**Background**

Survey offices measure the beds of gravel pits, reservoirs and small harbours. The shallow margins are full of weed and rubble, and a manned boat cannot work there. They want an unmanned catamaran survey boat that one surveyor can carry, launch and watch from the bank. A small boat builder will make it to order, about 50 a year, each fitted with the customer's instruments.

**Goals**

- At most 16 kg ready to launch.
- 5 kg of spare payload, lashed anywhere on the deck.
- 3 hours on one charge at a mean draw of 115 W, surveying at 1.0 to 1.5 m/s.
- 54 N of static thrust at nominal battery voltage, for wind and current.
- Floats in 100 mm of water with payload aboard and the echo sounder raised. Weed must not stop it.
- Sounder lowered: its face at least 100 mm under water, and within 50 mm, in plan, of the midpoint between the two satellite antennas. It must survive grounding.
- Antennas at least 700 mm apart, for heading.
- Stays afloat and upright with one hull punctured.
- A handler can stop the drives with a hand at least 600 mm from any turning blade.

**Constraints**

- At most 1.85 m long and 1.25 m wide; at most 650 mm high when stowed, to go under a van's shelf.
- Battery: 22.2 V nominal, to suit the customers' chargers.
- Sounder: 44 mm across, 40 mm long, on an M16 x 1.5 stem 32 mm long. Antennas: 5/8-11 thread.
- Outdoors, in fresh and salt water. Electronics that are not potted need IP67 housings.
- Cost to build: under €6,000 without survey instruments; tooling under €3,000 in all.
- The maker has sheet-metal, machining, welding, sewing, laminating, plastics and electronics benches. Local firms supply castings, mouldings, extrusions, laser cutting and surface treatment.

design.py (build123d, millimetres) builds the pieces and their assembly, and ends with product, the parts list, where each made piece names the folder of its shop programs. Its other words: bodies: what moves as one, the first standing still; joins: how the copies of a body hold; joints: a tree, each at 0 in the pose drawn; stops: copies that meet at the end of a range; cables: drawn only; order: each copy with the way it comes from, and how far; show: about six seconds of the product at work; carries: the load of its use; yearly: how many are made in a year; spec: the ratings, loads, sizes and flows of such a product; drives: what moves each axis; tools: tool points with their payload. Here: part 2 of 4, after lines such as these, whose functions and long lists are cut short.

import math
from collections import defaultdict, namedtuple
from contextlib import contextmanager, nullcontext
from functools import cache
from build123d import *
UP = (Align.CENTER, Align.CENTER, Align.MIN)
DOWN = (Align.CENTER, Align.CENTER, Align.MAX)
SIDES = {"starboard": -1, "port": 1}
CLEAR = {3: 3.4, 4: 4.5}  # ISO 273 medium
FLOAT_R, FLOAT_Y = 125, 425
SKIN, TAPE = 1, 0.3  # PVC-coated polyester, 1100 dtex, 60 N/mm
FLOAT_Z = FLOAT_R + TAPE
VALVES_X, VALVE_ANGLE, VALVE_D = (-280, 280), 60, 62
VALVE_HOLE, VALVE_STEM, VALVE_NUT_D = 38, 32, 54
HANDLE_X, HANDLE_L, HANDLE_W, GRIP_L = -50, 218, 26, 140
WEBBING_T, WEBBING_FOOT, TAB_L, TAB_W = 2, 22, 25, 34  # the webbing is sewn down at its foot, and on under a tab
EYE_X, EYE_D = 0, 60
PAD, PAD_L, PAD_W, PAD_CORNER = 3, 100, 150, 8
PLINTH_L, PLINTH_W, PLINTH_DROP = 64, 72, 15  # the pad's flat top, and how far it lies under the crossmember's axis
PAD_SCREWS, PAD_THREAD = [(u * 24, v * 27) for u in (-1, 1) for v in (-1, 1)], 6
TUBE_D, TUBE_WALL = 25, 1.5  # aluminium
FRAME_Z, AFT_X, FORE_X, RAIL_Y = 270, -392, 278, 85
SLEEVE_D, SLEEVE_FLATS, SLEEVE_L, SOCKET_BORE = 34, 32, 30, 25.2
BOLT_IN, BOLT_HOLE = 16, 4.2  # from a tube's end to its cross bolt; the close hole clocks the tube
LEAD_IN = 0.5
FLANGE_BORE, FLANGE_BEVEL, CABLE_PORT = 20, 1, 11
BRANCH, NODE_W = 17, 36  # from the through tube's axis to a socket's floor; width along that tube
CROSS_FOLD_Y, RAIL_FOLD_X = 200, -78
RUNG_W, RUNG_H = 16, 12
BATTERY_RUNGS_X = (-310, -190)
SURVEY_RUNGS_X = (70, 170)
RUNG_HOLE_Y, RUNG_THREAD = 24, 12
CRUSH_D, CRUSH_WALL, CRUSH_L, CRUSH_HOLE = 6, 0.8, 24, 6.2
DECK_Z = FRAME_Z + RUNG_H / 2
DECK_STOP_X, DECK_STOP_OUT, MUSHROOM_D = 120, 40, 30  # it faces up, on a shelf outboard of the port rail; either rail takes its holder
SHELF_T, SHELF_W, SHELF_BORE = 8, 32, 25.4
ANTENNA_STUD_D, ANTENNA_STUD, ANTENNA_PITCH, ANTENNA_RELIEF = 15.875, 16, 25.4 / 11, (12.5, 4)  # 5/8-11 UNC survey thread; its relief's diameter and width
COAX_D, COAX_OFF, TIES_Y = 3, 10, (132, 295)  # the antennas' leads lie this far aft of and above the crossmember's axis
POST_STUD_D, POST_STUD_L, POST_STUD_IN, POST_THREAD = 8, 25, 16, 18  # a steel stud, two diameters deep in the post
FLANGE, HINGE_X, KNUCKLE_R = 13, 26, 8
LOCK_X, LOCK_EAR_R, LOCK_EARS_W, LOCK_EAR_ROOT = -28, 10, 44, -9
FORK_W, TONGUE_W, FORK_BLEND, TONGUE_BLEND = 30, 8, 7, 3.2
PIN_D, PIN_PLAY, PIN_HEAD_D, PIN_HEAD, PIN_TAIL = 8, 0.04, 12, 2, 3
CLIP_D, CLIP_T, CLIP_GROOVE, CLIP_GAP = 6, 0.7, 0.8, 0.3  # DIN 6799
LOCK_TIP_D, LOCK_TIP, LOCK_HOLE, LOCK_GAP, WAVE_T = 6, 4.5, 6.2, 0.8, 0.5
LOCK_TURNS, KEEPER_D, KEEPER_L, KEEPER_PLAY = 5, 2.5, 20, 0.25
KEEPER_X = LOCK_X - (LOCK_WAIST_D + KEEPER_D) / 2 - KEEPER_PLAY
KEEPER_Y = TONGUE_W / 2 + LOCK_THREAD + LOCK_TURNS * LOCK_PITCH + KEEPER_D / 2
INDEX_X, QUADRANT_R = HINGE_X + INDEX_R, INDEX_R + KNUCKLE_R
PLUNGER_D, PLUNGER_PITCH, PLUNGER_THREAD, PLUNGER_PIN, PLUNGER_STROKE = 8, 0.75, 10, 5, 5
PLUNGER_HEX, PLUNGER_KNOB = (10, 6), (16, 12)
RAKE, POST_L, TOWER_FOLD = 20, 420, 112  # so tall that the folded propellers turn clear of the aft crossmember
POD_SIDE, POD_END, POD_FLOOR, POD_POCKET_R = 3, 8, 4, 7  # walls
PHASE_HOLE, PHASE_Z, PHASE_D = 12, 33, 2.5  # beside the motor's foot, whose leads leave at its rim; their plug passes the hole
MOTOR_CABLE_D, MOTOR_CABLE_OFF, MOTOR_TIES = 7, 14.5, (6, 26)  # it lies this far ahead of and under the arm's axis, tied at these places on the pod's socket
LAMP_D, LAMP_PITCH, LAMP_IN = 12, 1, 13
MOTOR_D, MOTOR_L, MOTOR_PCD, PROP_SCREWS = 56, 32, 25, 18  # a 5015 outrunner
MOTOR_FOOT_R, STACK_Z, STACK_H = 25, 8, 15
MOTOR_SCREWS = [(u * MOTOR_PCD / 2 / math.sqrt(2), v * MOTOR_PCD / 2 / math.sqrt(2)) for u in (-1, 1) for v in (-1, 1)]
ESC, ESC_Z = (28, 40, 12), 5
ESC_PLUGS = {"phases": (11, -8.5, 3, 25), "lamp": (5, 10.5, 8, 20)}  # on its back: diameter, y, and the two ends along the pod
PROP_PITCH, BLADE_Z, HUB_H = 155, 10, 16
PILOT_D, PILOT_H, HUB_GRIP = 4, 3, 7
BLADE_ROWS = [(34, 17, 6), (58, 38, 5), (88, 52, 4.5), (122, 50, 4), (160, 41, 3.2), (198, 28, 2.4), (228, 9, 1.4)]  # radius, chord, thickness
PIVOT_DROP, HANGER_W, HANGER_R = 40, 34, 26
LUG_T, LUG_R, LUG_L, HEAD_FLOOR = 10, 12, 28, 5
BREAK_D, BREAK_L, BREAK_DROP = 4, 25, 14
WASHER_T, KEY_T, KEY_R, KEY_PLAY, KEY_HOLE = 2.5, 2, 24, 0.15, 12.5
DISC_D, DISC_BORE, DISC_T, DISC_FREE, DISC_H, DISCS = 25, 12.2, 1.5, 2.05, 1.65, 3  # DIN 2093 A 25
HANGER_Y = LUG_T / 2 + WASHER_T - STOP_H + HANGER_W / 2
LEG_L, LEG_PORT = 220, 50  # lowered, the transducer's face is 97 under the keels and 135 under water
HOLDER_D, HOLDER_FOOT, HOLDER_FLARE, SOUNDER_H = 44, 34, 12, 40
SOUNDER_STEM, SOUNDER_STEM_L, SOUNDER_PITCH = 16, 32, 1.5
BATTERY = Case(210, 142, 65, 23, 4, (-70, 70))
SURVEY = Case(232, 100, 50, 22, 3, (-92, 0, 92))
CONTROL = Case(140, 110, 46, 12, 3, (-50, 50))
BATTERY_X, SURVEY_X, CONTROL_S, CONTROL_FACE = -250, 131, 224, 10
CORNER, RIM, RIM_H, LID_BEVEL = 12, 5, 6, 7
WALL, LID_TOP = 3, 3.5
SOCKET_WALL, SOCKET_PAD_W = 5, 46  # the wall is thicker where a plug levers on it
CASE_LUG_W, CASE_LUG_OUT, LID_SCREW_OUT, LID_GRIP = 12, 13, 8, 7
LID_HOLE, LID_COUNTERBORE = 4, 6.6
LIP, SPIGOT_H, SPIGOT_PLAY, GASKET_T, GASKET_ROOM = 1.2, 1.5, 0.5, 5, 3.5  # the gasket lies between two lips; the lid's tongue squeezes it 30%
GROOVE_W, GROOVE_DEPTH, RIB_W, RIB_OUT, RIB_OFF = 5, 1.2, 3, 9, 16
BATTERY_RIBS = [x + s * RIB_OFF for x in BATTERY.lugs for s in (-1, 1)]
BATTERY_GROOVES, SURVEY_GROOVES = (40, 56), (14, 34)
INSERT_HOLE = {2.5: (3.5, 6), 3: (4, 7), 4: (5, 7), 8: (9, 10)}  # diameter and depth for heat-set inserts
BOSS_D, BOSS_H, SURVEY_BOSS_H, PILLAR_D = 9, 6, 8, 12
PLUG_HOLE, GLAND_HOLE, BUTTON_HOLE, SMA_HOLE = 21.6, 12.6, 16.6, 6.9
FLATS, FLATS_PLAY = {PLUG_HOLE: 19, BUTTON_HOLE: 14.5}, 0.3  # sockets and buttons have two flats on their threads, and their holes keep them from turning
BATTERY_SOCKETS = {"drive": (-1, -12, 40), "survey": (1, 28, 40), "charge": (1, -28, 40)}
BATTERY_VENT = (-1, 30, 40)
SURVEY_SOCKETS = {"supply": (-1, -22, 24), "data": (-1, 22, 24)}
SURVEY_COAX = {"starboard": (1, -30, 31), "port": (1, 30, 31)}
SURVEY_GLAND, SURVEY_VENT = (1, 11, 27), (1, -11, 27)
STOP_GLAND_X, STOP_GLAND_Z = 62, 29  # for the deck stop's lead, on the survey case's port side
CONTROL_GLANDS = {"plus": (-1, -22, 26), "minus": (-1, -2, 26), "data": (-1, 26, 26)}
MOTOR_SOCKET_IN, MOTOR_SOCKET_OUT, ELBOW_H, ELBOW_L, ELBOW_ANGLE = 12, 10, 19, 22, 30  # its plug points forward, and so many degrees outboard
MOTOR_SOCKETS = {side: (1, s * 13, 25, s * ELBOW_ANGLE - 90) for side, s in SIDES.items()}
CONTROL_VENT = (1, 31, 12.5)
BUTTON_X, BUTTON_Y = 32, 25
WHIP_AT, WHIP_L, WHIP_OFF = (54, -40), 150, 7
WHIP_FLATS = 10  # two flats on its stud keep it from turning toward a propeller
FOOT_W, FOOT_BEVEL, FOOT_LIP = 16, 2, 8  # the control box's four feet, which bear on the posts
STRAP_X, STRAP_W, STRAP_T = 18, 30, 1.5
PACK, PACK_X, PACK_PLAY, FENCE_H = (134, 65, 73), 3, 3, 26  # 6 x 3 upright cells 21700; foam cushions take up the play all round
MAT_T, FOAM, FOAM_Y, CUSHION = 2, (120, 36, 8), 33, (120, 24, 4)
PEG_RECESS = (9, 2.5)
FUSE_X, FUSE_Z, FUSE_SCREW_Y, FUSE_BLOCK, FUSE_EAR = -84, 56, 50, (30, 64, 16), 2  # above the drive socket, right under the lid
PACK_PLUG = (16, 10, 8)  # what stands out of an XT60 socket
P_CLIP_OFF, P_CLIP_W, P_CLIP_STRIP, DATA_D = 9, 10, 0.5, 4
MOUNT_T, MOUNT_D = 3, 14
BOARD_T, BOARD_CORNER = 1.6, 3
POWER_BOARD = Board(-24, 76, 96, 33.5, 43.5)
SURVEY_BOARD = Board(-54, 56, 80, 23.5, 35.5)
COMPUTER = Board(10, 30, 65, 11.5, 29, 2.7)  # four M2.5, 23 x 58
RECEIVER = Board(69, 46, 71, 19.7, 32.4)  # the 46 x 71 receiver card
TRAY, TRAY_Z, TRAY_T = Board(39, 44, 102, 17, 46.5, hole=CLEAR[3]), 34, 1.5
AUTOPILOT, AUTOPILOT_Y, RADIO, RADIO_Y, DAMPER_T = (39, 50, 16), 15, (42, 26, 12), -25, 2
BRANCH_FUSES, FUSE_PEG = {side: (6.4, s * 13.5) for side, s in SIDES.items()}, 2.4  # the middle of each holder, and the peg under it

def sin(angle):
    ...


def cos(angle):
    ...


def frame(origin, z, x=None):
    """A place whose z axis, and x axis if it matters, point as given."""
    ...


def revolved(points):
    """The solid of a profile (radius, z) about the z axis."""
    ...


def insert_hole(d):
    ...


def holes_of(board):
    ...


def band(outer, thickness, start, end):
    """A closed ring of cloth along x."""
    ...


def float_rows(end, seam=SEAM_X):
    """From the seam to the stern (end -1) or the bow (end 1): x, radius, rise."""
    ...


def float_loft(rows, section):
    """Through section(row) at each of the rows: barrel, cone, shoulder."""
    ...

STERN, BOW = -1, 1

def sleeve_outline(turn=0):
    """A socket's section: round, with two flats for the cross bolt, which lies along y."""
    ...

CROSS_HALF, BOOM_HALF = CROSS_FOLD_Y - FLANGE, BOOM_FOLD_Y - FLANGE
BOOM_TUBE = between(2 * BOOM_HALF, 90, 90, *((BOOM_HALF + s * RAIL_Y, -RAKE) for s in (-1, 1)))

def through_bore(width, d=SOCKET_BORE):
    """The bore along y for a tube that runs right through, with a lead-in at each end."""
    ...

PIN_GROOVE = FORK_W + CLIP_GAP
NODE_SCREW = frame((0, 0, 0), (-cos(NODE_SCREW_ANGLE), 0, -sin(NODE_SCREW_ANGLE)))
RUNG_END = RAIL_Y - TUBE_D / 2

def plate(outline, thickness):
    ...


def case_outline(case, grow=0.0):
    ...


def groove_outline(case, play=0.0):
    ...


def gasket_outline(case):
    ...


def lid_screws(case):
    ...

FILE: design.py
def port(case, end, y, z, turn=0):
    """A place on the outside of an end wall, its z pointing out and, unless it is turned, its y up."""
    return frame((end * case.length / 2, y, z), (end, 0, 0), (0, end, 0)) * Rot(0, 0, turn)


def flatted(d, flats, length):
    """A round from z = 0 down, with two flats that face along y."""
    with BuildPart() as body:
        Cylinder(d / 2, length, align=DOWN)
        Box(2 * d, flats, length, align=DOWN, mode=Mode.INTERSECT)
    return body.part


def panel_hole(d, wall):
    """From z = 0 down through a wall, with flats if its fitting has them."""
    return flatted(d, FLATS.get(d, d) + FLATS_PLAY, wall)


def buttress(case, out, low, width):
    """A rib or lug on both long sides, from its sloping foot at low up to the rim."""
    side = case.width / 2
    with BuildPart() as rib:
        with BuildSketch(Plane.YZ):
            Polygon((-side, low), (side, low), (side + out, low + 1.5 * out), (side + out, case.tub), (-side - out, case.tub), (-side - out, low + 1.5 * out), align=None)
        extrude(amount=width / 2, both=True)
    return rib.part


def tub(case, ports, ribs=()):
    """An open case with a gasket groove in its rim, lugs for the lid's inserts, and holes in its ends."""
    with BuildPart() as shell:
        extrude(case_outline(case), amount=case.tub)
        chamfer(shell.edges().group_by(Axis.Z)[0], case.floor)
        loft([Pos(0, 0, case.tub - RIM_H - RIM) * case_outline(case), Pos(0, 0, case.tub - RIM_H) * case_outline(case, RIM)])
        extrude(Pos(0, 0, case.tub - RIM_H) * case_outline(case, RIM), amount=RIM_H)
        with Locations(*((x, 0, 0) for x in case.lugs)):
            add(buttress(case, CASE_LUG_OUT, case.tub - 2.5 * CASE_LUG_OUT, CASE_LUG_W))
        for x in ribs:
            with Locations((x, 0, 0)):
                add(buttress(case, RIB_OUT, 2 * RIM_H, RIB_W))
        extrude(Pos(0, 0, case.floor) * case_outline(case, -WALL), amount=case.tub, mode=Mode.SUBTRACT)
        extrude(Pos(0, 0, case.tub) * groove_outline(case), amount=-SPIGOT_H - GASKET_ROOM, mode=Mode.SUBTRACT)
        with Locations(*((x, y, case.tub) for x, y in lid_screws(case))):
            add(insert_hole(3), mode=Mode.SUBTRACT)
        for end, y, _ in (place for place, d in ports if d == PLUG_HOLE):
            with Locations((end * (case.length - WALL - SOCKET_WALL) / 2, y, case.floor)):
                Box(SOCKET_WALL - WALL, SOCKET_PAD_W, case.tub - case.floor - SPIGOT_H - GASKET_ROOM, align=UP)
        for place, d in ports:
            with Locations(port(case, *place)):
                add(panel_hole(d, SOCKET_WALL + 1), mode=Mode.SUBTRACT)
    return shell.part


def lid(case, grooves=(), ribs=()):
    with BuildPart() as cover:
        extrude(case_outline(case, RIM), amount=case.lid)
        chamfer(cover.edges().group_by(Axis.Z)[-1], LID_BEVEL)
        for places, out, width in ((case.lugs, CASE_LUG_OUT, CASE_LUG_W), (ribs, RIB_OUT, RIB_W)):
            for x in places:
                with BuildSketch(Plane.YZ.offset(x)) as lug:
                    Rectangle(case.width + 2 * out, case.lid, align=(Align.CENTER, Align.MIN))
                    chamfer(lug.vertices().group_by(Axis.Y)[-1], 1)
                extrude(amount=width / 2, both=True)
        extrude(gasket_outline(case), amount=-SPIGOT_H)
        extrude(Pos(0, 0, case.lid - LID_TOP) * case_outline(case, -WALL), amount=-2 * case.lid, mode=Mode.SUBTRACT)
        with Locations(*((x, y, case.lid) for x, y in lid_screws(case))):
            CounterBoreHole(LID_HOLE / 2, LID_COUNTERBORE / 2, case.lid - LID_GRIP)
        if grooves:
            with BuildSketch(Plane.XY.offset(case.lid)):
                with Locations(*((0, s * y) for y in grooves for s in (-1, 1))):
                    SlotOverall(case.length - 2 * CORNER, GROOVE_W)
            extrude(amount=-GROOVE_DEPTH, mode=Mode.SUBTRACT)
    return cover.part


def seats(case, board, height):
    """The tops of the four bosses under a board."""
    return [Pos(board.x + x, y, case.floor + height) for x, y in holes_of(board)]


FUSE_SEATS = [Pos(FUSE_X, s * FUSE_SCREW_Y, FUSE_Z) for s in (-1, 1)]
PEGS = [(x - BATTERY_X, s * RUNG_HOLE_Y) for x in BATTERY_RUNGS_X for s in (-1, 1)]
SURVEY_FEET = [frame((x - SURVEY_X, s * RUNG_HOLE_Y, 0), (0, 0, -1)) for x in SURVEY_RUNGS_X for s in (-1, 1)]
SURVEY_SEATS = [seat for board in (SURVEY_BOARD, RECEIVER) for seat in seats(SURVEY, board, SURVEY_BOSS_H)]
COMPUTER_SEATS = seats(SURVEY, COMPUTER, SURVEY_BOSS_H)
POWER_SEATS, TRAY_SEATS = seats(CONTROL, POWER_BOARD, BOSS_H), seats(CONTROL, TRAY, TRAY_Z - CONTROL.floor)
CONTROL_FEET = [frame((x, s * RUNG_END, CONTROL_FACE), (0, s, 0)) for s in (-1, 1) for x in CONTROL.lugs]
BUTTONS = [frame((BUTTON_X, s * BUTTON_Y, 0), (0, 0, -1)) for s in (-1, 1)]
BATTERY_PORTS = [*((place, PLUG_HOLE) for place in BATTERY_SOCKETS.values()), (BATTERY_VENT, GLAND_HOLE)]
SURVEY_PORTS = [*((place, PLUG_HOLE) for place in SURVEY_SOCKETS.values()), *((place, SMA_HOLE) for place in SURVEY_COAX.values()), (SURVEY_GLAND, GLAND_HOLE), (SURVEY_VENT, GLAND_HOLE)]
CONTROL_PORTS = [*((place, GLAND_HOLE) for place in (*CONTROL_GLANDS.values(), CONTROL_VENT)), *((place, BUTTON_HOLE) for place in MOTOR_SOCKETS.values())]
STOP_GLAND = frame((STOP_GLAND_X, SURVEY.width / 2, STOP_GLAND_Z), (0, 1, 0), (1, 0, 0))


def make_battery_case():
    with BuildPart() as case:
        add(tub(BATTERY, BATTERY_PORTS, BATTERY_RIBS))
        with Locations(*((PACK_X + s * ((PACK[0] + WALL) / 2 + PACK_PLAY), 0, BATTERY.floor) for s in (-1, 1))):  # fences at the packs' ends
            Box(WALL, BATTERY.width - WALL, FENCE_H, align=UP)
        with Locations(*FUSE_SEATS):
            with Locations((BOSS_D / 2, 0, 0)):  # piers that stand against the end wall
                Box(FUSE_X + (BATTERY.length + BOSS_D - WALL) / 2, BOSS_D, FUSE_Z - BATTERY.floor, align=(Align.MAX, Align.CENTER, Align.MAX))
            add(insert_hole(3), mode=Mode.SUBTRACT)
        with Locations(*PEGS):  # four screw heads in the rungs locate the case
            Cylinder(PEG_RECESS[0] / 2, PEG_RECESS[1], align=UP, mode=Mode.SUBTRACT)
    return case.part


def make_battery_lid():
    return lid(BATTERY, BATTERY_GROOVES, BATTERY_RIBS)


def make_battery_gasket():
    return plate(gasket_outline(BATTERY), GASKET_T)


def rounded(length, width, corner):
    with BuildSketch() as outline:
        RectangleRounded(length, width, corner)
    return outline.sketch


def mat_outline():
    return rounded(PACK[0], 2 * PACK[1], BOARD_CORNER)


def foam_outline(size):
    return rounded(*size[:2], BOARD_CORNER)


def make_battery_mat():
    return plate(mat_outline(), MAT_T)


@cache
def make_battery_foam():
    return plate(foam_outline(FOAM), FOAM[2])


@cache
def make_pack_cushion():
    return plate(foam_outline(CUSHION), CUSHION[2])


def make_survey_case():
    with BuildPart() as case:
        add(tub(SURVEY, SURVEY_PORTS))
        with Locations(*SURVEY_SEATS, *COMPUTER_SEATS):
            Cylinder(BOSS_D / 2, SURVEY_BOSS_H, align=DOWN)
        with Locations(*SURVEY_FEET):
            Cylinder(BOSS_D / 2 + 1, INSERT_HOLE[4][1] + 2, align=DOWN)
        for places, d in ((SURVEY_SEATS, 3), (COMPUTER_SEATS, 2.5), (SURVEY_FEET, 4)):
            with Locations(*places):
                add(insert_hole(d), mode=Mode.SUBTRACT)
        with Locations(STOP_GLAND):
            add(panel_hole(GLAND_HOLE, WALL), mode=Mode.SUBTRACT)
    return case.part


STOP_SEAT = Pos(DECK_STOP_OUT, 0, SHELF_T) * Rot(0, 0, 90)


def make_stop_holder():
    """The rail runs along y; the shelf stands out toward +x."""
    with BuildPart() as holder:
        with BuildSketch(Plane.XZ) as section:
            add(sleeve_outline())
            Rectangle(DECK_STOP_OUT + SHELF_W / 2, SHELF_T, align=(Align.MIN, Align.MIN))
            fillet([v for v in section.vertices() if -0.01 < v.Y < SHELF_T + 0.01 and 0 < v.X < DECK_STOP_OUT], TONGUE_BLEND)
        extrude(amount=SHELF_W / 2, both=True)
        chamfer(holder.edges().filter_by(Axis.Z).group_by(Axis.X)[-1], SHELF_T)
        add(through_bore(SHELF_W, SHELF_BORE), mode=Mode.SUBTRACT)
        Cylinder(CLEAR[4] / 2, SLEEVE_D, mode=Mode.SUBTRACT)
        with Locations(STOP_SEAT):
            add(panel_hole(BUTTON_HOLE, SHELF_T), mode=Mode.SUBTRACT)
    return holder.part


def make_survey_lid():
    return lid(SURVEY, SURVEY_GROOVES)


def make_survey_gasket():
    return plate(gasket_outline(SURVEY), GASKET_T)


def mount_outline():
    with BuildSketch() as outline:
        Circle(MOUNT_D / 2)
        Circle(CLEAR[4] / 2, mode=Mode.SUBTRACT)
    return outline.sketch


@cache
def make_case_mount():
    return plate(mount_outline(), MOUNT_T)


def make_control_box():
    """Its base is the forward face; x runs up the tower."""
    with BuildPart() as box:
        add(tub(CONTROL, CONTROL_PORTS))
        with BuildSketch(Plane.YZ) as section:  # half saddles: it slides in between the posts from aft, until their lips meet the posts
            Rectangle(2 * RUNG_END, CONTROL_FACE, align=(Align.CENTER, Align.MIN))
            chamfer(section.vertices().group_by(Axis.Y)[0], FOOT_BEVEL)
            with Locations((0, CONTROL_FACE)):
                Rectangle(2 * RAIL_Y - TUBE_D / 2, FOOT_LIP, align=(Align.CENTER, Align.MIN))
            with Locations((-RAIL_Y, CONTROL_FACE), (RAIL_Y, CONTROL_FACE)):
                Circle(TUBE_D / 2, mode=Mode.SUBTRACT)
            Rectangle(CONTROL.width - 2 * WALL, 4 * CONTROL_FACE, mode=Mode.SUBTRACT)
        feet = extrude(amount=FOOT_W / 2, both=True, mode=Mode.PRIVATE)
        with Locations(*((x, 0, 0) for x in CONTROL.lugs)):
            add(feet)
        with Locations(*CONTROL_FEET):
            add(insert_hole(4), mode=Mode.SUBTRACT)
            Cylinder(CLEAR[4] / 2, RUNG_THREAD, align=DOWN, mode=Mode.SUBTRACT)
        for places, height, d in ((POWER_SEATS, BOSS_H, BOSS_D), (TRAY_SEATS, TRAY_Z - CONTROL.floor, PILLAR_D)):
            with Locations(*places):
                Cylinder(d / 2, height, align=DOWN)
                add(insert_hole(3), mode=Mode.SUBTRACT)
        with Locations(*BUTTONS):
            add(panel_hole(BUTTON_HOLE, CONTROL.floor), mode=Mode.SUBTRACT)
    return box.part


def make_control_lid():
    with BuildPart() as cover:
        add(lid(CONTROL))
        with Locations((*WHIP_AT, CONTROL.lid)):
            add(flatted(GLAND_HOLE, WHIP_FLATS + FLATS_PLAY, CONTROL.lid), mode=Mode.SUBTRACT)
    return cover.part


def make_control_gasket():
    return plate(gasket_outline(CONTROL), GASKET_T)


def board_outline(board):
    with BuildSketch() as outline:
        RectangleRounded(board.length, board.width, BOARD_CORNER)
        with Locations(*holes_of(board)):
            Circle(board.hole / 2, mode=Mode.SUBTRACT)
    return outline.sketch


def tray_outline():
    return board_outline(TRAY)


def make_autopilot_tray():
    return plate(tray_outline(), TRAY_T)


def damper_outline():
    return rounded(AUTOPILOT[0] - 2, AUTOPILOT[1] - 2, BOARD_CORNER)


def make_autopilot_damper():
    return plate(damper_outline(), DAMPER_T)


def make_power_board():
    with BuildPart() as board:
        add(plate(board_outline(POWER_BOARD), BOARD_T))
        with Locations(*BRANCH_FUSES.values()):
            Hole(FUSE_PEG / 2)
    return board.part


def make_survey_board():
    return plate(board_outline(SURVEY_BOARD), BOARD_T)


# ================================================================ bought pieces
def ring(outer, inner, low, high):
    return revolved([(inner / 2, low), (outer / 2, low), (outer / 2, high), (inner / 2, high)])


def block(size, corner=3):
    with BuildPart() as body:
        extrude(rounded(size[0], size[1], corner), amount=size[2])
        chamfer(body.edges().group_by(Axis.Z)[-1], 1)
    return body.part


def socket_screw(d, length, head, key):
    """head: the profile of its head, from the bearing face up."""
    top = head[-1][1]
    with BuildPart() as screw:
        add(revolved([(0, -length), (0.39 * d, -length), (d / 2, 0.12 * d - length), (d / 2, 0), *head, (0, top)]))
        with BuildSketch(Plane.XY.offset(top)):
            RegularPolygon(key / 2, 6, major_radius=False)
        extrude(amount=-0.55 * top, mode=Mode.SUBTRACT)
    return screw.part


def button_screw(d, length):  # ISO 7380
    r, h = 0.95 * d, 0.55 * d
    return socket_screw(d, length, [(r, 0), (r, 0.15 * h), (0.9 * r, 0.4 * h), (0.45 * r, h)], {2.5: 1.5, 3: 2, 4: 2.5}[d])


def hexagon(across, bore, height):
    with BuildPart() as nut:
        with BuildSketch():
            RegularPolygon(across / 2, 6, major_radius=False)
            Circle(bore / 2, mode=Mode.SUBTRACT)
        extrude(amount=height)
    return nut.part


@cache
def make_cross_bolt():
    return button_screw(4, 40)


@cache
def make_frame_screw():
    return button_screw(4, 35)


@cache
def make_deck_screw():
    return button_screw(4, 20)


@cache
def make_pad_screw():
    return button_screw(4, 10)


@cache
def make_pod_screw():
    return button_screw(3, 8)


@cache
def make_board_screw():
    return button_screw(3, 6)


@cache
def make_computer_screw():
    return button_screw(2.5, 6)


@cache
def make_post_stud():  # ISO 4026
    r = POST_STUD_D / 2
    with BuildPart() as screw:
        add(revolved([(0, -POST_STUD_L), (r - 0.6, -POST_STUD_L), (r, 0.6 - POST_STUD_L), (r, 0), (0, 0)]))
        with BuildSketch():
            RegularPolygon(r / 2, 6, major_radius=False)
        extrude(amount=-POST_STUD_D, mode=Mode.SUBTRACT)
    return screw.part


@cache
def make_cap_screw():  # ISO 4762 M3x12
    return socket_screw(3, 12, [(2.75, 0), (2.75, 2.7), (2.5, 3)], 2.5)


@cache
def make_lock_nut():  # ISO 10511 M4
    with BuildPart() as nut:
        add(hexagon(7, 4, 3.2))
        add(revolved([(2, 3.2), (3.3, 3.2), (2.8, 5), (2, 5)]))
    return nut.part


@cache
def make_e_clip():  # DIN 6799 6
    with BuildPart() as clip:
        add(ring(12, CLIP_D, 0, CLIP_T))
        Box(12, 5.2, 2, align=(Align.MIN, Align.CENTER, Align.CENTER), mode=Mode.SUBTRACT)
    return clip.part


@cache
def make_wave_washer():  # DIN 137, drawn flat
    return ring(20, 10.5, 0, WAVE_T)


@cache
def make_keeper_pin():  # ISO 8752, its slit not drawn
    r, bore = KEEPER_D / 2, KEEPER_D / 2 - 0.5
    return revolved([(bore, 0), (r, 0), (r, KEEPER_L - LEAD_IN), (r - 0.2, KEEPER_L), (bore, KEEPER_L)])


@cache
def make_plunger_body():
    with BuildPart() as body:
        add(ring(PLUNGER_D, PLUNGER_PIN, -PLUNGER_THREAD, 0))
        add(hexagon(PLUNGER_HEX[0], PLUNGER_PIN, PLUNGER_HEX[1]))
    return body.part


@cache
def make_plunger_pin():
    """With its knob, which a quarter turn parks when it is pulled."""
    r, grip, low, end = (PLUNGER_PIN - PIN_PLAY) / 2, PLUNGER_KNOB[0] / 2, PLUNGER_HEX[1], PLUNGER_THREAD + PLUNGER_STROKE
    top = low + PLUNGER_KNOB[1]
    return revolved([(0, top), (grip - 1, top), (grip, top - 1), (grip, top - 4), (5, top - 7), (5, low), (r, low), (r, LEAD_IN - end), (r - LEAD_IN, -end), (0, -end)])


@cache
def make_computer_insert():
    return ring(3.5, 2.5, -4, 0)


@cache
def make_small_insert():
    return ring(4, 3, -5, 0)


@cache
def make_mount_insert():
    return ring(5, 4, -6, 0)


@cache
def make_post_insert():
    return ring(9, 8, -8, 0)


@cache
def make_friction_washer():
    return ring(24, 13, 0, WASHER_T)


def make_break_screw():  # ISO 1207
    r, head = BREAK_D / 2, 2.6
    with BuildPart() as screw:
        add(revolved([(0, -BREAK_L), (0.78 * r, -BREAK_L), (r, 0.5 - BREAK_L), (r, 0), (3.5, 0), (3.5, head), (0, head)]))
        with Locations((0, 0, head)):
            Box(8, 1.2, 2.2, mode=Mode.SUBTRACT)
    return screw.part


@cache
def make_disc_spring():
    """As it is fitted, squeezed from DISC_FREE to DISC_H; its rim stands on z = 0."""
    inner, outer, cone, land = DISC_BORE / 2, DISC_D / 2, DISC_H - DISC_T, 0.5
    return revolved([(outer - land, 0), (outer, 0), (outer, DISC_T), (inner + land, DISC_H), (inner, DISC_H), (inner, cone)])


def float_air(length):
    """The float under a fitting whose z = 0 lies on the skin."""
    return Solid.make_cylinder(FLOAT_R, length, Plane((-length / 2, 0, -FLOAT_R), z_dir=(1, 0, 0)))


@cache
def make_air_valve():
    r, stem = VALVE_D / 2, VALVE_HOLE / 2
    with BuildPart() as valve:
        add(revolved([(0, -5), (r, -5), (r, 1.5), (r - 2, 3), (24, 3), (24, 1), (22, 1), (22, 5), (20, 7), (0, 7)]))
        add(float_air(2 * VALVE_D), mode=Mode.SUBTRACT)
        add(revolved([(0, 0.5), (stem, 0.5), (stem, -VALVE_STEM), (stem - 3, -VALVE_STEM), (stem - 3, -12), (0, -12)]))
        with BuildSketch(Plane.XY.offset(7)):
            SlotOverall(34, 6, rotation=60)
        extrude(amount=3)
    return valve.part


VALVE_NUT_Z = math.sqrt((FLOAT_R - SKIN) ** 2 - (VALVE_NUT_D / 2) ** 2) - FLOAT_R


@cache
def make_valve_nut():
    with BuildPart() as nut:
        add(ring(VALVE_NUT_D, VALVE_HOLE, 0, 3))
        add(hexagon(46, VALVE_HOLE, 12))
    return nut.part


@cache
def make_handle():
    """Webbing with a ribbed grip; z = 0 lies on its patches."""
    end, foot, top, lift = HANDLE_L / 2 + TAB_L, HANDLE_L / 2 - WEBBING_FOOT, GRIP_L / 2, 11
    under = [(-foot, -1), (-top, lift), (top, lift), (foot, -1)]
    with BuildPart() as handle:
        with BuildSketch(Plane.XZ):
            Polygon(*under, *((x, z + WEBBING_T + (z < 0)) for x, z in under[::-1]), align=None)
        extrude(amount=HANDLE_W / 2, both=True)
        add(float_air(2 * HANDLE_L), mode=Mode.SUBTRACT)
        with Locations(*((s * (end + foot) / 2, 0, -FLOAT_R) for s in (-1, 1))):
            add(band(FLOAT_R + WEBBING_T, WEBBING_T, (foot - end) / 2, (end - foot) / 2))
        Box(2 * end, HANDLE_W, 4 * lift, mode=Mode.INTERSECT)
        with BuildSketch(Plane.YZ):
            with Locations((0, lift + WEBBING_T / 2)):
                SlotOverall(HANDLE_W + 3, 10)
        extrude(amount=top - 1, both=True)
        for k in range(-4, 5):
            with BuildSketch(Plane.YZ.offset(15 * k)):
                with Locations((0, lift + WEBBING_T / 2)):
                    SlotOverall(HANDLE_W + 7, 14)
            extrude(amount=4, both=True)
    return handle.part


@cache
def make_lashing_eye():
    with BuildPart() as eye:
        add(revolved([(0, -5), (EYE_D / 2, -5), (EYE_D / 2, 1), (14, 4), (12, 6), (11, 14), (8, 17), (0, 17)]))
        add(float_air(2 * EYE_D), mode=Mode.SUBTRACT)
        with Locations((0, 0, 10)):
            Cylinder(3.5, EYE_D, rotation=(0, 90, 0), mode=Mode.SUBTRACT)
    return eye.part


PLINTH_Z = FRAME_Z - PLINTH_DROP - FLOAT_Z


def float_body(end, grow):
    return float_loft(float_rows(end), lambda row: Plane.YZ.offset(row[0]) * Pos(0, row[2]) * Face(Wire.make_circle(row[1] + grow)))


def mounting_pad(x, end):
    """A soft skirt that follows the float at that place, round a stiff plinth with four threaded inserts."""
    with BuildPart() as pad:
        extrude(rounded(PAD_L, PAD_W, PAD_CORNER), amount=2 * FLOAT_R)
        add(Pos(-x, 0, 0) * float_body(end, PAD), mode=Mode.INTERSECT)
        extrude(rounded(PLINTH_L, PLINTH_W, PAD_CORNER), amount=PLINTH_Z)
        add(Pos(-x, 0, 0) * float_body(end, 0), mode=Mode.SUBTRACT)
        with Locations(*((u, v, PLINTH_Z) for u, v in PAD_SCREWS)):
            Cylinder(2, PAD_THREAD, align=DOWN, mode=Mode.SUBTRACT)
    return pad.part


@cache
def make_aft_pad():
    return mounting_pad(AFT_X, STERN)


@cache
def make_fore_pad():
    return mounting_pad(FORE_X, BOW)


COAX_OUT = (26, 0, 8)


@cache
def make_gnss_antenna():
    with BuildPart() as antenna:
        bore = ANTENNA_STUD_D / 2
        add(revolved([(bore, 0), (19, 0), (19, 13), (21, 14), (21, 19), (20, 20), (19.5, 40), (17.5, 42), (0, 42), (0, ANTENNA_STUD + 2), (bore, ANTENNA_STUD + 2)]))
        with Locations(frame(COAX_OUT, (1, 0, 0))):
            Cylinder(4, 10, align=DOWN)
    return antenna.part


@cache
def make_motor_stator():
    """Foot, bearing tube and a wound stack of 24 teeth; z points aft."""
    with BuildPart() as stator:
        add(revolved([(5.5, 0), (MOTOR_FOOT_R - 2, 0), (MOTOR_FOOT_R, 2), (MOTOR_FOOT_R, 6), (9, 6), (9, 24), (3.03, 24), (3.03, 4), (5.5, 4)]))
        add(ring(49.2, 18, STACK_Z, STACK_Z + STACK_H))
        with BuildSketch(Plane.XY.offset(STACK_Z)):
            with PolarLocations(21, 24):
                Rectangle(9, 1.6)
        extrude(amount=STACK_H, mode=Mode.SUBTRACT)
        with Locations(*MOTOR_SCREWS):
            Cylinder(1.5, 6, align=UP, mode=Mode.SUBTRACT)
    return stator.part


@cache
def make_motor_rotor():
    """Vented magnet bell on its shaft."""
    r = MOTOR_D / 2
    with BuildPart() as rotor:
        add(revolved([(0, 2.5), (4.5, 2.5), (4.5, 3.9), (3, 3.9), (3, 24.1), (8, 24.1), (8, 25), (25, 25), (25, 7), (r, 7), (r, 25), (r - 3, 28), (15, 29), (14, MOTOR_L),
                      (PILOT_D / 2, MOTOR_L), (PILOT_D / 2, MOTOR_L + PILOT_H), (0, MOTOR_L + PILOT_H)]))
        with BuildSketch(Plane.XY.offset(24.5)):
            with PolarLocations(20, 6, 30):
                SlotOverall(13, 6, rotation=90)
        extrude(amount=6, mode=Mode.SUBTRACT)
        with Locations(*((s * PROP_SCREWS / 2, 0, MOTOR_L) for s in (-1, 1))):
            Cylinder(1.5, 6, align=DOWN, mode=Mode.SUBTRACT)
    return rotor.part


def propeller(hand):
    """18 x 6.1 inch; hand 1 is a right-handed screw."""
    root = BLADE_ROWS[0][0]
    with BuildPart() as blade:
        for radius, chord, thick in BLADE_ROWS:
            twist = math.degrees(math.atan(PROP_PITCH / (2 * math.pi * radius))) if radius > root else 0
            with BuildSketch(Plane.YZ.offset(radius)):
                with Locations((0, BLADE_Z)):
                    Ellipse(chord / 2, thick / 2, rotation=hand * twist)
        loft()
    with BuildPart() as prop:
        Cylinder(14, HUB_H, align=UP)
        with BuildSketch(Plane.XY.offset(4)):
            SlotOverall(2 * root + 14, 22)
        extrude(amount=HUB_H - 5)
        with PolarLocations(0, 2):
            add(blade.part)
        with Locations((root - 4, 0, HUB_H - 1), (4 - root, 0, HUB_H - 1)):  # the blades' bolts
            Cylinder(4, 3, align=UP)
        with Locations(*((s * PROP_SCREWS / 2, 0, HUB_H) for s in (-1, 1))):
            CounterBoreHole(CLEAR[3] / 2, 3.2, HUB_H - HUB_GRIP)
        Cylinder(PILOT_D / 2 + 0.03, HUB_H, align=UP, mode=Mode.SUBTRACT)
    return prop.part


def make_port_propeller():
    return propeller(1)


def make_starboard_propeller():
    return propeller(-1)


@cache
def make_speed_controller():
    """With the motor's and the lamp's keyed plugs in the sockets on its back."""
    with BuildPart() as driver:
        add(block(ESC))
        for d, y, start, end in ESC_PLUGS.values():
            with BuildSketch(Plane.XZ.offset(start - ESC_Z)):
                with Locations((y, ESC[2] + d / 2 - 1)):
                    SlotCenterToCenter(2, d, rotation=90)
            extrude(amount=end - start)
    return driver.part


def lamp():
    return revolved([(0, -LAMP_IN), (LAMP_D / 2, -LAMP_IN), (LAMP_D / 2, 0), (11, 0), (11, 3), (9.5, 3), (8.8, 7), (6, 10.5), (3, 11.7), (0, 12)])


def make_port_lamp():
    return lamp()


def make_starboard_lamp():
    return lamp()


def make_echo_sounder():
    r = HOLDER_D / 2
    return revolved([(0, SOUNDER_STEM_L), (SOUNDER_STEM / 2, SOUNDER_STEM_L), (SOUNDER_STEM / 2, 0), (r, 0), (r, 3 - SOUNDER_H), (r - 3, -SOUNDER_H), (0, -SOUNDER_H)])


GLAND_L, GLAND_THREAD = 22, 8


@cache
def make_cable_gland():  # M12 x 1.5
    with BuildPart() as gland:
        add(revolved([(3.25, -GLAND_THREAD), (6, -GLAND_THREAD), (6, 5.5), (8.3, 5.5), (8.3, 16), (6, GLAND_L), (3.25, GLAND_L)]))
        add(hexagon(15, 6.5, 3.5))
    return gland.part


@cache
def make_motor_socket():  # M16 x 1
    with BuildPart() as socket:
        add(revolved([(0, -MOTOR_SOCKET_IN), (7, -MOTOR_SOCKET_IN), (7, 0), (10, 0), (10, 2), (8, 2), (8, MOTOR_SOCKET_OUT), (6.5, MOTOR_SOCKET_OUT), (6.5, 3), (0, 3)]))
        add(flatted(16, FLATS[BUTTON_HOLE], GLAND_THREAD))
        with Locations((0, 6.5, 3)):  # key
            Box(2, 2, MOTOR_SOCKET_OUT - 3, align=UP)
    return socket.part


@cache
def make_motor_plug():
    """An elbow, moulded onto its cable, which leaves along x."""
    with BuildPart() as plug:
        add(revolved([(8, 3), (10, 3), (10, 12), (7, 13), (7, ELBOW_H + 4), (5, ELBOW_H + 6), (0, ELBOW_H + 6), (0, 3.5), (5.3, 3.5), (5.3, MOTOR_SOCKET_OUT), (8, MOTOR_SOCKET_OUT)]))
        with Locations(frame((0, 0, ELBOW_H), (1, 0, 0))):
            Cone(5.5, 4.5, ELBOW_L, align=UP)
    return plug.part


@cache
def make_gland_nut():
    return hexagon(15, 12, 4)


@cache
def make_vent_plug():
    with BuildPart() as vent:
        add(revolved([(3, -GLAND_THREAD), (6, -GLAND_THREAD), (6, 3), (7, 3), (7, 6), (6, 7), (0, 7), (0, 4), (3, 4)]))
        add(hexagon(15, 6, 3))
    return vent.part


SOCKET_IN, SOCKET_OUT, PLUG_L = 16, 12, 62


def panel_socket():
    with BuildPart() as socket:
        add(revolved([(0, -SOCKET_IN), (7, -SOCKET_IN), (7, 0), (13.5, 0), (13.5, 3), (10.5, 3), (10.5, SOCKET_OUT), (7.5, SOCKET_OUT), (7.5, 4), (0, 4)]))
        add(flatted(21, FLATS[PLUG_HOLE], 11))
        with Locations((0, 7.5, 4)):  # key
            Box(2, 2, SOCKET_OUT - 4, align=UP)
    return socket.part

def coupling_ring():
    with BuildPart() as nut:
        add(revolved([(10.5, 4), (14, 4), (14, 21), (12, 23), (0, 23), (0, SOCKET_OUT), (10.5, SOCKET_OUT)]))
        with PolarLocations(14.5, 10):
            Cylinder(1.6, 60, mode=Mode.SUBTRACT)
    return nut.part


def cable_plug():
    with BuildPart() as plug:
        add(coupling_ring())
        add(revolved([(0, 23), (9, 23), (9, 44), (12, 44), (12, PLUG_L - 5), (8, PLUG_L), (0, PLUG_L)]))
        add(revolved([(0, 4.5), (6.3, 4.5), (6.3, SOCKET_OUT), (0, SOCKET_OUT)]))
    return plug.part


@cache
def make_power_socket():
    return panel_socket()


def make_drive_socket():
    return panel_socket()


def make_data_socket():
    return panel_socket()


@cache
def make_socket_nut():
    return hexagon(25, 21, 4)


@cache
def make_power_plug():
    return cable_plug()


def make_drive_plug():
    return cable_plug()


def make_data_plug():
    return cable_plug()


def make_socket_cap():
    return coupling_ring()


COAX_IN, COAX_PLUG = 11, 14


@cache
def make_coax_bulkhead():  # SMA
    with BuildPart() as jack:
        add(revolved([(0, -COAX_IN), (3.175, -COAX_IN), (3.175, 0), (4, 0), (4, COAX_PLUG - 4), (2.5, COAX_PLUG), (0, COAX_PLUG)]))
        add(hexagon(9.5, 4, 2))
    return jack.part


@cache
def make_coax_nut():
    return hexagon(8, 6.35, 2)


def make_whip_antenna():
    """One moulding with its elbow, so that it lies down the tower."""
    with BuildPart() as whip:
        add(flatted(12, WHIP_FLATS, GLAND_THREAD))
        add(revolved([(0, 0), (8, 0), (8, 2), (5.5, 4), (5.5, 12), (0, 12)]))
        with Locations((0, 0, 13)):
            Sphere(6.5)
        with Locations(frame((0, 0, 13), (-cos(WHIP_OFF), 0, sin(WHIP_OFF)))):
            add(revolved([(0, 0), (5, 0), (5, 25), (4.2, 28), (3.5, WHIP_L - 2), (2, WHIP_L), (0, WHIP_L)]))
    return whip.part


BUTTON_IN = 24


def push_button():
    with BuildPart() as button:
        add(revolved([(0, -BUTTON_IN), (7, -BUTTON_IN), (7, 0), (9.5, 0), (9, 1.5), (6.5, 1.5), (6.5, 1), (6, 1), (6, 3), (0, 3)]))
        add(flatted(16, FLATS[BUTTON_HOLE], 14))
    return button.part


def make_main_switch():
    return push_button()


def make_stop_button():
    return push_button()


def make_deck_stop():
    r = MUSHROOM_D / 2
    with BuildPart() as button:
        add(push_button())
        add(revolved([(0, 1), (8, 1), (8, 14), (r, 14), (r, 19), (r - 4, 22), (0, 23)]))
    return button.part


@cache
def make_button_nut():
    return hexagon(19, 16, 3)


@cache
def make_grommet():
    """Lines a tube's cable port; z = 0 lies on the tube's axis."""
    r = TUBE_D / 2
    with BuildPart() as grommet:
        add(ring(CABLE_PORT + 4, CABLE_PORT - 2, r - 3, r + 1))
        add(ring(CABLE_PORT + 1.5, CABLE_PORT - 2, r - 4.5, r - 3))  # the lip that snaps in behind the wall
        add(band(r, TUBE_WALL, -TUBE_D, TUBE_D), mode=Mode.SUBTRACT)
        add(ring(CABLE_PORT, CABLE_PORT - 2, r - 4.5, r + 1))
    return grommet.part


def tie_round(tube, lead, off):
    """Round a tube along z, and a lead that lies on it toward +x."""
    def held(grow):
        big, small, apart = tube / 2 + grow, lead / 2 + grow, off * math.sqrt(2)
        touch = math.degrees(math.acos((big - small) / apart))
        flank = [(big * cos(touch), -big * sin(touch)), (apart + small * cos(touch), -small * sin(touch))]
        with BuildSketch() as outline:
            Circle(big)
            with Locations((apart, 0)):
                Circle(small)
            Polygon(*flank, *((x, -y) for x, y in flank[::-1]), align=None)
        return outline.sketch

    with BuildPart() as tie:
        extrude(held(1), amount=1.25, both=True)
        with Locations((-tube / 2 - 2, 0, 0)):
            Box(4, 4.5, 4.5)
        extrude(held(0), amount=3, both=True, mode=Mode.SUBTRACT)
    return tie.part


@cache
def make_cable_tie():
    return tie_round(TUBE_D, COAX_D, COAX_OFF)


@cache
def make_pod_tie():
    return tie_round(SLEEVE_D, MOTOR_CABLE_D, MOTOR_CABLE_OFF)


def p_clip(d):
    """A P-clip under a nut or a screw's head at the origin; the cable runs along x."""
    with BuildPart() as clip:
        with BuildSketch(Plane.YZ):
            with Locations((-P_CLIP_OFF, 0)):
                Rectangle(P_CLIP_OFF + P_CLIP_W / 2, 2 * P_CLIP_STRIP, align=(Align.MIN, Align.MIN))
            with Locations((-P_CLIP_OFF, d / 2 + P_CLIP_STRIP)):
                Circle(d / 2 + P_CLIP_STRIP)
                Circle(d / 2, mode=Mode.SUBTRACT)
        extrude(amount=P_CLIP_W / 2, both=True)
        Cylinder(CLEAR[4] / 2, P_CLIP_W, mode=Mode.SUBTRACT)
    return clip.part


@cache
def make_cable_clip():
    return p_clip(DATA_D)


@cache
def make_motor_cable_clip():
    return p_clip(MOTOR_CABLE_D)


@cache
def make_lead_bush():
    """Its flange lies on z = 0."""
    bore, r = PHASE_HOLE / 2 - 1, PHASE_HOLE / 2
    return revolved([(bore, -POD_FLOOR), (r, -POD_FLOOR), (r, 0), (r + 0.8, 0), (r + 0.8, 1), (bore, 1)])


@cache
def make_battery_pack():
    return block(PACK, 5)


def make_fuse_block():
    """With a pack's plug in the socket at each of its ends."""
    with BuildPart() as fuses:
        with BuildSketch():
            SlotOverall(2 * FUSE_SCREW_Y + 10, 10, rotation=90)
            with Locations((0, FUSE_SCREW_Y), (0, -FUSE_SCREW_Y)):
                Circle(CLEAR[3] / 2, mode=Mode.SUBTRACT)
        extrude(amount=FUSE_EAR)
        add(block(FUSE_BLOCK, 2))
        with Locations(*((0, s * (FUSE_BLOCK[1] + PACK_PLUG[1]) / 2, FUSE_BLOCK[2] / 2) for s in (-1, 1))):
            Box(*PACK_PLUG)
    return fuses.part


def module(board, parts):
    """A bought board with its larger parts: (x, y, length, width, height)."""
    with BuildPart() as unit:
        add(plate(board_outline(board), BOARD_T))
        for x, y, *size in parts:
            with Locations((x, y, BOARD_T)):
                Box(*size, align=UP)
    return unit.part


def make_logging_computer():
    """Processor, card holder, USB socket and header; the holder's flap and the socket open upward."""
    return module(COMPUTER, [(3, 12, 18, 25, 3), (3, -12, 15, 15, 2), (3, -25, 9, 3.5, 9), (-COMPUTER.hole_x, 0, 5, 46, 8)])


def make_gnss_receiver():
    return module(RECEIVER, [(-2, 0, 26, 40, 5), (18, 20, 6, 6, 8), (18, -20, 6, 6, 8), (-19.5, 0, 5, 24, 6)])


def make_autopilot():
    return block(AUTOPILOT)


def make_radio():
    return block(RADIO, 2)


def make_battery_strap():
    """Round the lid and both rails; z = 0 is the case's base."""
    top, side = BATTERY.tub + BATTERY.lid, BATTERY.width / 2 + RIM
    rail = (RAIL_Y, FRAME_Z - DECK_Z)
    shoulder = (side, top - LID_BEVEL)
    reach = math.dist(rail, shoulder)
    touch = math.degrees(math.atan2(shoulder[1] - rail[1], shoulder[0] - rail[0]) - math.acos(TUBE_D / 2 / reach))
    tangent = (rail[0] + TUBE_D / 2 * cos(touch), rail[1] + TUBE_D / 2 * sin(touch))
    with BuildSketch() as held:
        with BuildLine():
            Polyline((0, top), (side - LID_BEVEL, top), shoulder, tangent)
            RadiusArc(tangent, (RAIL_Y, rail[1] - TUBE_D / 2), TUBE_D / 2)
            Line((RAIL_Y, rail[1] - TUBE_D / 2), (0, rail[1] - TUBE_D / 2))
            mirror(about=Plane.YZ)
        make_face()
    with BuildPart() as strap:
        with BuildSketch(Plane.YZ):
            offset(held.sketch, STRAP_T)
            add(held.sketch, mode=Mode.SUBTRACT)
        extrude(amount=STRAP_W / 2, both=True)
        with Locations((0, 0, rail[1] - TUBE_D / 2 - STRAP_T)):  # cam buckle
            Box(STRAP_W + 6, 36, 8, align=DOWN)
    return strap.part


# ================================================================ building the boat, in the order of assembly
PLACES, BODIES, JOINS, ORDER = defaultdict(list), defaultdict(list), [], []
_steps = [ORDER]
FLIP = Rot(180, 0, 0)


def point(at, local=(0, 0, 0)):
    return [round(v, 4) for v in (at * Pos(*local)).position]


def way(at, local=(0, 0, 1)):
    return [round(b - a, 6) for a, b in zip(at.position, (at * Pos(*local)).position)]


def fit(piece, at, come=(0, 0, 1), travel=50, body="frame", to=(), by="glue", **how):
    """Adds a copy. It comes from the direction come, in its own axes, and is joined to the copies in to."""
    PLACES[piece].append(at)
    name = f"{piece}-{len(PLACES[piece])}"
    BODIES[body].append(name)
    JOINS.extend([name, other, by] for other in to)
    _steps[-1].append({"put": [name], **(how or ({"from": way(at, come), "travel": travel} if _steps[-1] else {}))})
    return name


@contextmanager
def group(name, come, travel):
    """What is fitted inside is built aside, and then comes in as one."""
    _steps.append([])
    yield
    steps = _steps.pop()
    _steps[-1] += [{"group": name, "steps": steps}, {"put": ["@" + name], "from": list(come), "travel": travel}]


def bolt(at, head, body="frame", under=0):
    """A cross bolt and its nut through the tube's axis at that place; its head lies toward head, with so much under it."""
    axis = frame(point(at), head)
    fit("Cross bolt", axis * Pos(0, 0, SLEEVE_FLATS / 2 + under), travel=45, body=body)
    fit("Lock nut", axis * FLIP * Pos(0, 0, SLEEVE_FLATS / 2), travel=10, body=body)


def with_last():
    """The last copy and the one before it are one bought unit."""
    _steps[-1][-2]["put"] += _steps[-1].pop()["put"]


def facing(at, toward):
    """1 if the y axis of at points that way, else -1."""
    return 1 if Vector(way(at, (0, 1, 0))).dot(Vector(toward)) > 0 else -1


Fold = namedtuple("Fold", "at fork tongue lock lock_at keeper plunger plunger_at")


def fold_joint(name, at, knob_way, onto, fixed="frame", moving="frame", fork=None):
    """A pinned and locked joint, pushed onto the tube onto and bolted, or built on a fork that is there. Its knobs point toward knob_way.
    One that moves has a plunger; this and its lock screw are then bodies of their own."""
    side, indexed, plunger = facing(at, knob_way), moving != fixed, None
    kind, lock = ("Index", f"{name} lock") if indexed else ("Fold", fixed)
    pin, plunger_at, lock_at = (at * frame((x, side * y, 0), (0, side, 0), (1, 0, 0)) for x, y in ((HINGE_X, FORK_W / 2), (INDEX_X, FORK_W / 2), (LOCK_X, LOCK_EARS_W / 2 + LOCK_GAP)))
    with nullcontext() if fork else group(f"{name} joint", way(at), 50):
        fork = fork or fit(f"{kind} fork", at, body=fixed, to=[onto])
        blade = fit(f"{kind} tongue", at, travel=20, body=moving)
        if indexed:
            plunger = [fit("Plunger body", plunger_at, travel=20, body=fixed), fit("Plunger pin", plunger_at, body=f"{name} plunger")]
            with_last()
        fit("Hinge pin", pin, travel=35, body=fixed)
        fit("E-clip", pin * Pos(0, 0, -PIN_GROOVE - (CLIP_GROOVE + CLIP_T) / 2) * Rot(0, 0, 180), (-1, 0, 0), 15, fixed)
        with group(f"{name} lock", way(lock_at), 25):
            screw = fit("Lock screw", lock_at, body=lock)
            fit("Wave washer", lock_at * FLIP, travel=25, body=lock)
        keeper = fit("Keeper pin", at * Pos(KEEPER_X, side * KEEPER_Y, -FLANGE), (0, 0, -1), 25, fixed, [fork], "press")
    bolt(at * Pos(0, 0, -FLANGE - BOLT_IN), knob_way, fixed)
    return Fold(at, fork, blade, screw, lock_at, keeper, plunger, plunger_at)


def tube_in(piece, fold, head, body="frame"):
    """The tube's +y and its bolt's head point toward head."""
    name = fit(piece, fold.at * Pos(0, 0, FLANGE) * Rot(0, 0, 90 - 90 * facing(fold.at, head)), body=body, to=[fold.tongue])
    bolt(fold.at * Pos(0, 0, FLANGE + BOLT_IN), head, body)
    return name


def through_wall(piece, nut, at, body="frame", wall=WALL, travel=30):
    # Each of these fittings is sold with a sealing washer or O-ring under its flange, which is drawn as part of it
    name = fit(piece, at, travel=travel, body=body)
    fit(nut, at * Pos(0, 0, -wall) * FLIP, travel=travel - 8, body=body)
    return name


def inserts(piece, places, case, body="frame"):
    for at in places:
        fit(piece, at, travel=12, body=body, to=[case], by="press")


def screws(piece, places, grip, body="frame", travel=20):
    for at in places:
        fit(piece, at * Pos(0, 0, grip), travel=travel, body=body)


def through_tube(places, body="frame"):
    """A screw in its sleeve, through the tube that lies on each place."""
    for at in places:
        fit("Crush sleeve", at * Pos(0, 0, TUBE_WALL), travel=30, body=body)
    screws("Frame screw, nylon patch", places, TUBE_WALL + CRUSH_L, body, 40)


def open_case(piece, case, at, body="frame"):
    name = fit(piece, at, body=body)
    inserts("Small insert", [at * Pos(x, y, case.tub) for x, y in lid_screws(case)], name, body)
    return name


def close_case(kind, case, at, body="frame", lining=lambda lid_at, name: None):
    lid_at = at * Pos(0, 0, case.tub)
    fit(f"{kind} gasket", lid_at * Pos(0, 0, -SPIGOT_H - GASKET_ROOM), travel=20, body=body)
    if kind == "Survey":
        fit(f"{kind} lid", lid_at, travel=30, body=body)
    else:
        with group(f"{kind.lower()} lid", way(at), 40):
            lining(lid_at, fit(f"{kind} lid", lid_at, body=body))
    screws("Cap screw, nylon patch", [lid_at * Pos(x, y, 0) for x, y in lid_screws(case)], LID_GRIP, body, 35)


AHEAD, ALOFT = (1, 0, 0), (0, 0, 1)
AFT, FORE = Pos(AFT_X, 0, FRAME_Z), Pos(FORE_X, 0, FRAME_Z)
TOWER = AFT * Rot(0, -RAKE, 0)  # z up the posts, x square to them
BOOM = Pos(*point(TOWER, (0, 0, POST_L)))
BATTERY_AT, SURVEY_AT = Pos(BATTERY_X, 0, DECK_Z), Pos(SURVEY_X, 0, DECK_Z + MOUNT_T)
CONTROL_AT = TOWER * Pos(CONTROL_FACE, 0, CONTROL_S) * Rot(0, -90, 0)
PIVOT = FORE * Pos(0, 0, -PIVOT_DROP)
LEG = PIVOT * Rot(0, -90, 0)  # stowed, z pointing aft
LEG_END = LUG_L + HEAD_FLOOR + LEG_L
ACROSS = Rot(-90, 0, 0)  # turns a tube's z to port


def rungs(places):
    names = []
    for x in places:
        names.append(fit("Rung", Pos(x, 0, FRAME_Z), AHEAD, 300))
        through_tube([frame((x, s * RUNG_END, FRAME_Z), (0, s, 0)) for s in (-1, 1)])
    return names


# The deck: a ladder of rails and rungs between two crossmembers. Tubes are bonded into their sockets and bolted.
aft_tube = fit("Aft cross tube", AFT * Pos(0, -CROSS_HALF, 0) * ACROSS)
corners, aft_rails, fore_rails, cross_arms = {}, {}, {}, {}
for side, s in SIDES.items():
    at = AFT * Pos(0, s * RAIL_Y, 0)
    corners[side] = fit("Corner node", at, (0, s, 0), 140, to=[aft_tube])
    screws("Frame screw, nylon patch", [at * NODE_SCREW], SLEEVE_FLATS / 2, travel=40)
    aft_rails[side] = fit("Aft rail", at * frame((BRANCH, 0, 0), AHEAD, (0, 0, -s)), to=[corners[side]])
    bolt(at * Pos(BRANCH + BOLT_IN, 0, 0), ALOFT)
battery_rungs = rungs(BATTERY_RUNGS_X)
for x, y in PEGS:
    fit("Deck screw, nylon patch", BATTERY_AT * Pos(x, y, 0), travel=25)
    under = BATTERY_AT * Pos(x, y, -RUNG_H) * FLIP
    if y > 0:  # the port pair also carries the data cable
        fit("Cable clip", under, travel=12)
        under *= Pos(0, 0, 2 * P_CLIP_STRIP)
    fit("Lock nut", under, travel=10)
# The six joints in the rails and crossmembers fold like the tower's, but only once the floats are unbolted; here they stand locked and count as frame
for side, s in SIDES.items():
    joint = fold_joint(f"{side} rail", frame((RAIL_FOLD_X, s * RAIL_Y, FRAME_Z), AHEAD, (0, 0, -1)), (0, s, 0), aft_rails[side])
    fore_rails[side] = tube_in("Fore rail", joint, (0, s, 0))
rungs(SURVEY_RUNGS_X[:1])
STOP_HOLDER = frame((DECK_STOP_X, RAIL_Y, FRAME_Z), ALOFT, (0, 1, 0))
with group("deck stop", AHEAD, 170):
    fit("Stop holder", STOP_HOLDER, to=[fore_rails["port"]])
    through_wall("Deck stop", "Button nut", STOP_HOLDER * STOP_SEAT, wall=SHELF_T)
bolt(STOP_HOLDER, ALOFT)
rungs(SURVEY_RUNGS_X[1:])
with group("fore crossmember", AHEAD, 50):
    fore_tube = fit("Fore cross tube", FORE * Pos(0, -CROSS_HALF, 0) * ACROSS)
    hanger = fit("Sounder hanger", FORE * Pos(0, HANGER_Y, 0), (0, 1, 0), 220, to=[fore_tube])
    bolt(FORE * Pos(0, HANGER_Y, 0), AHEAD)
    for side, s in SIDES.items():
        at = FORE * Pos(0, s * RAIL_Y, 0) * Rot(0, -90, 0)
        fit("Tee", at, (0, s, 0), 140, to=[fore_tube, fore_rails[side]])
        bolt(at, ALOFT)
for side, s in SIDES.items():
    bolt(FORE * Pos(-BRANCH - BOLT_IN, s * RAIL_Y, 0), ALOFT)
    for end, at, tube, hinge in (("aft", AFT, aft_tube, 1), ("fore", FORE, fore_tube, -1)):
        joint = fold_joint(f"{side} {end}", at * frame((0, s * CROSS_FOLD_Y, 0), (0, s, 0), (hinge, 0, 0)), ALOFT, tube)
        cross_arms[side, end] = tube_in("Cross arm", joint, ALOFT)

# The tower: two posts and the boom. Its control box comes in from aft, on four screws.
# Deck, lower posts and both forks cure in one jig, with a ground 8 mm mandrel through the two hinge bores; the upper tower cures on the locked joints.
# A waxed pin keeps each corner node's drain free of glue.
lower_posts, tower_forks, tower_folds, upper_posts = {}, {}, {}, {}
for side, s in SIDES.items():
    at = TOWER * Pos(0, s * RAIL_Y, 0)
    lower_posts[side] = fit("Lower post", at * Pos(0, 0, BRANCH), to=[corners[side]])
    bolt(at * Pos(0, 0, BRANCH + BOLT_IN), way(TOWER, AHEAD))
    tower_forks[side] = fit("Index fork", at * Pos(0, 0, TOWER_FOLD), to=[lower_posts[side]])
for side, s in SIDES.items():
    at = TOWER * Pos(0, s * RAIL_Y, TOWER_FOLD)
    tower_folds[side] = fold_joint(f"{side} tower", at, (0, s, 0), lower_posts[side], "frame", "tower", tower_forks[side])
    upper_posts[side] = tube_in("Upper post", tower_folds[side], (0, s, 0), "tower")
with group("boom", way(TOWER), 50):
    boom_at = BOOM * Pos(0, -BOOM_HALF, 0) * ACROSS
    boom = fit("Boom tube", boom_at, body="tower")
    for z, angle in BOOM_TUBE.ports:
        fit("Grommet", boom_at * frame((0, 0, z), (cos(angle), sin(angle), 0), ALOFT), travel=10, body="tower", to=[boom], by="snap")
    for side, s in SIDES.items():
        at = TOWER * Pos(0, s * RAIL_Y, POST_L) * Rot(0, 180, 0)
        fit("Tee", at, (0, s, 0), 90, "tower", [boom, upper_posts[side]])
        bolt(at, way(TOWER, AHEAD), "tower")
MOTOR_CLIPS = {}
for side, s in SIDES.items():
    at = TOWER * Pos(0, s * RAIL_Y, POST_L - BRANCH - BOLT_IN)
    MOTOR_CLIPS[side] = at * frame((SLEEVE_FLATS / 2, 0, 0), AHEAD, (0, -1, 0))
    fit("Motor cable clip", MOTOR_CLIPS[side], travel=12, body="tower")
    bolt(at, way(TOWER, AHEAD), "tower", 2 * P_CLIP_STRIP)
ELBOWS = {side: CONTROL_AT * port(CONTROL, *place) for side, place in MOTOR_SOCKETS.items()}
POWER_AT = CONTROL_AT * Pos(POWER_BOARD.x, 0, CONTROL.floor + BOSS_H)
TRAY_AT = CONTROL_AT * Pos(TRAY.x, 0, TRAY_Z)
AUTOPILOT_AT, RADIO_AT = TRAY_AT * Pos(0, AUTOPILOT_Y, TRAY_T + DAMPER_T), TRAY_AT * Pos(0, RADIO_Y, TRAY_T)
WHIP = CONTROL_AT * Pos(*WHIP_AT, CONTROL.tub + CONTROL.lid)
with group("control box", way(CONTROL_AT), 60):
    box = open_case("Control box", CONTROL, CONTROL_AT, "tower")
    inserts("Small insert", [CONTROL_AT * at for at in POWER_SEATS + TRAY_SEATS], box, "tower")
    inserts("Mount insert", [CONTROL_AT * at for at in CONTROL_FEET], box, "tower")
    for place in CONTROL_GLANDS.values():
        through_wall("Cable gland", "Gland nut", CONTROL_AT * port(CONTROL, *place), "tower", travel=20)
    for at in ELBOWS.values():
        through_wall("Motor socket", "Button nut", at, "tower", travel=20)
    through_wall("Vent plug", "Gland nut", CONTROL_AT * port(CONTROL, *CONTROL_VENT), "tower", travel=20)
    for piece, at in zip(("Stop button", "Main switch"), BUTTONS):
        through_wall(piece, "Button nut", CONTROL_AT * at, "tower", CONTROL.floor, 40)
    fit("Power board", POWER_AT, body="tower")
    screws("Board screw, nylon patch", [CONTROL_AT * at for at in POWER_SEATS], BOARD_T, "tower")
    tray = fit("Autopilot tray", TRAY_AT, body="tower")
    screws("Board screw, nylon patch", [CONTROL_AT * at for at in TRAY_SEATS], TRAY_T, "tower")
    damper = fit("Autopilot damper", AUTOPILOT_AT * Pos(0, 0, -DAMPER_T), body="tower", to=[tray])
    fit("Autopilot", AUTOPILOT_AT, body="tower", to=[damper])
    fit("Radio", RADIO_AT, body="tower", to=[tray])  # on adhesive tape
    close_case("Control", CONTROL, CONTROL_AT, "tower", lambda lid_at, name: through_wall("Whip antenna", "Gland nut", WHIP, "tower", LID_TOP))
through_tube([CONTROL_AT * at for at in CONTROL_FEET], "tower")

# The boom's arms, each with its pod, motor and propeller. They cure with both pods' faces on one plate.
# Cover, speed controller, cable and plug come off as one.
boom_folds, PODS, MOTORS, DRIVES = {}, {}, {}, {}
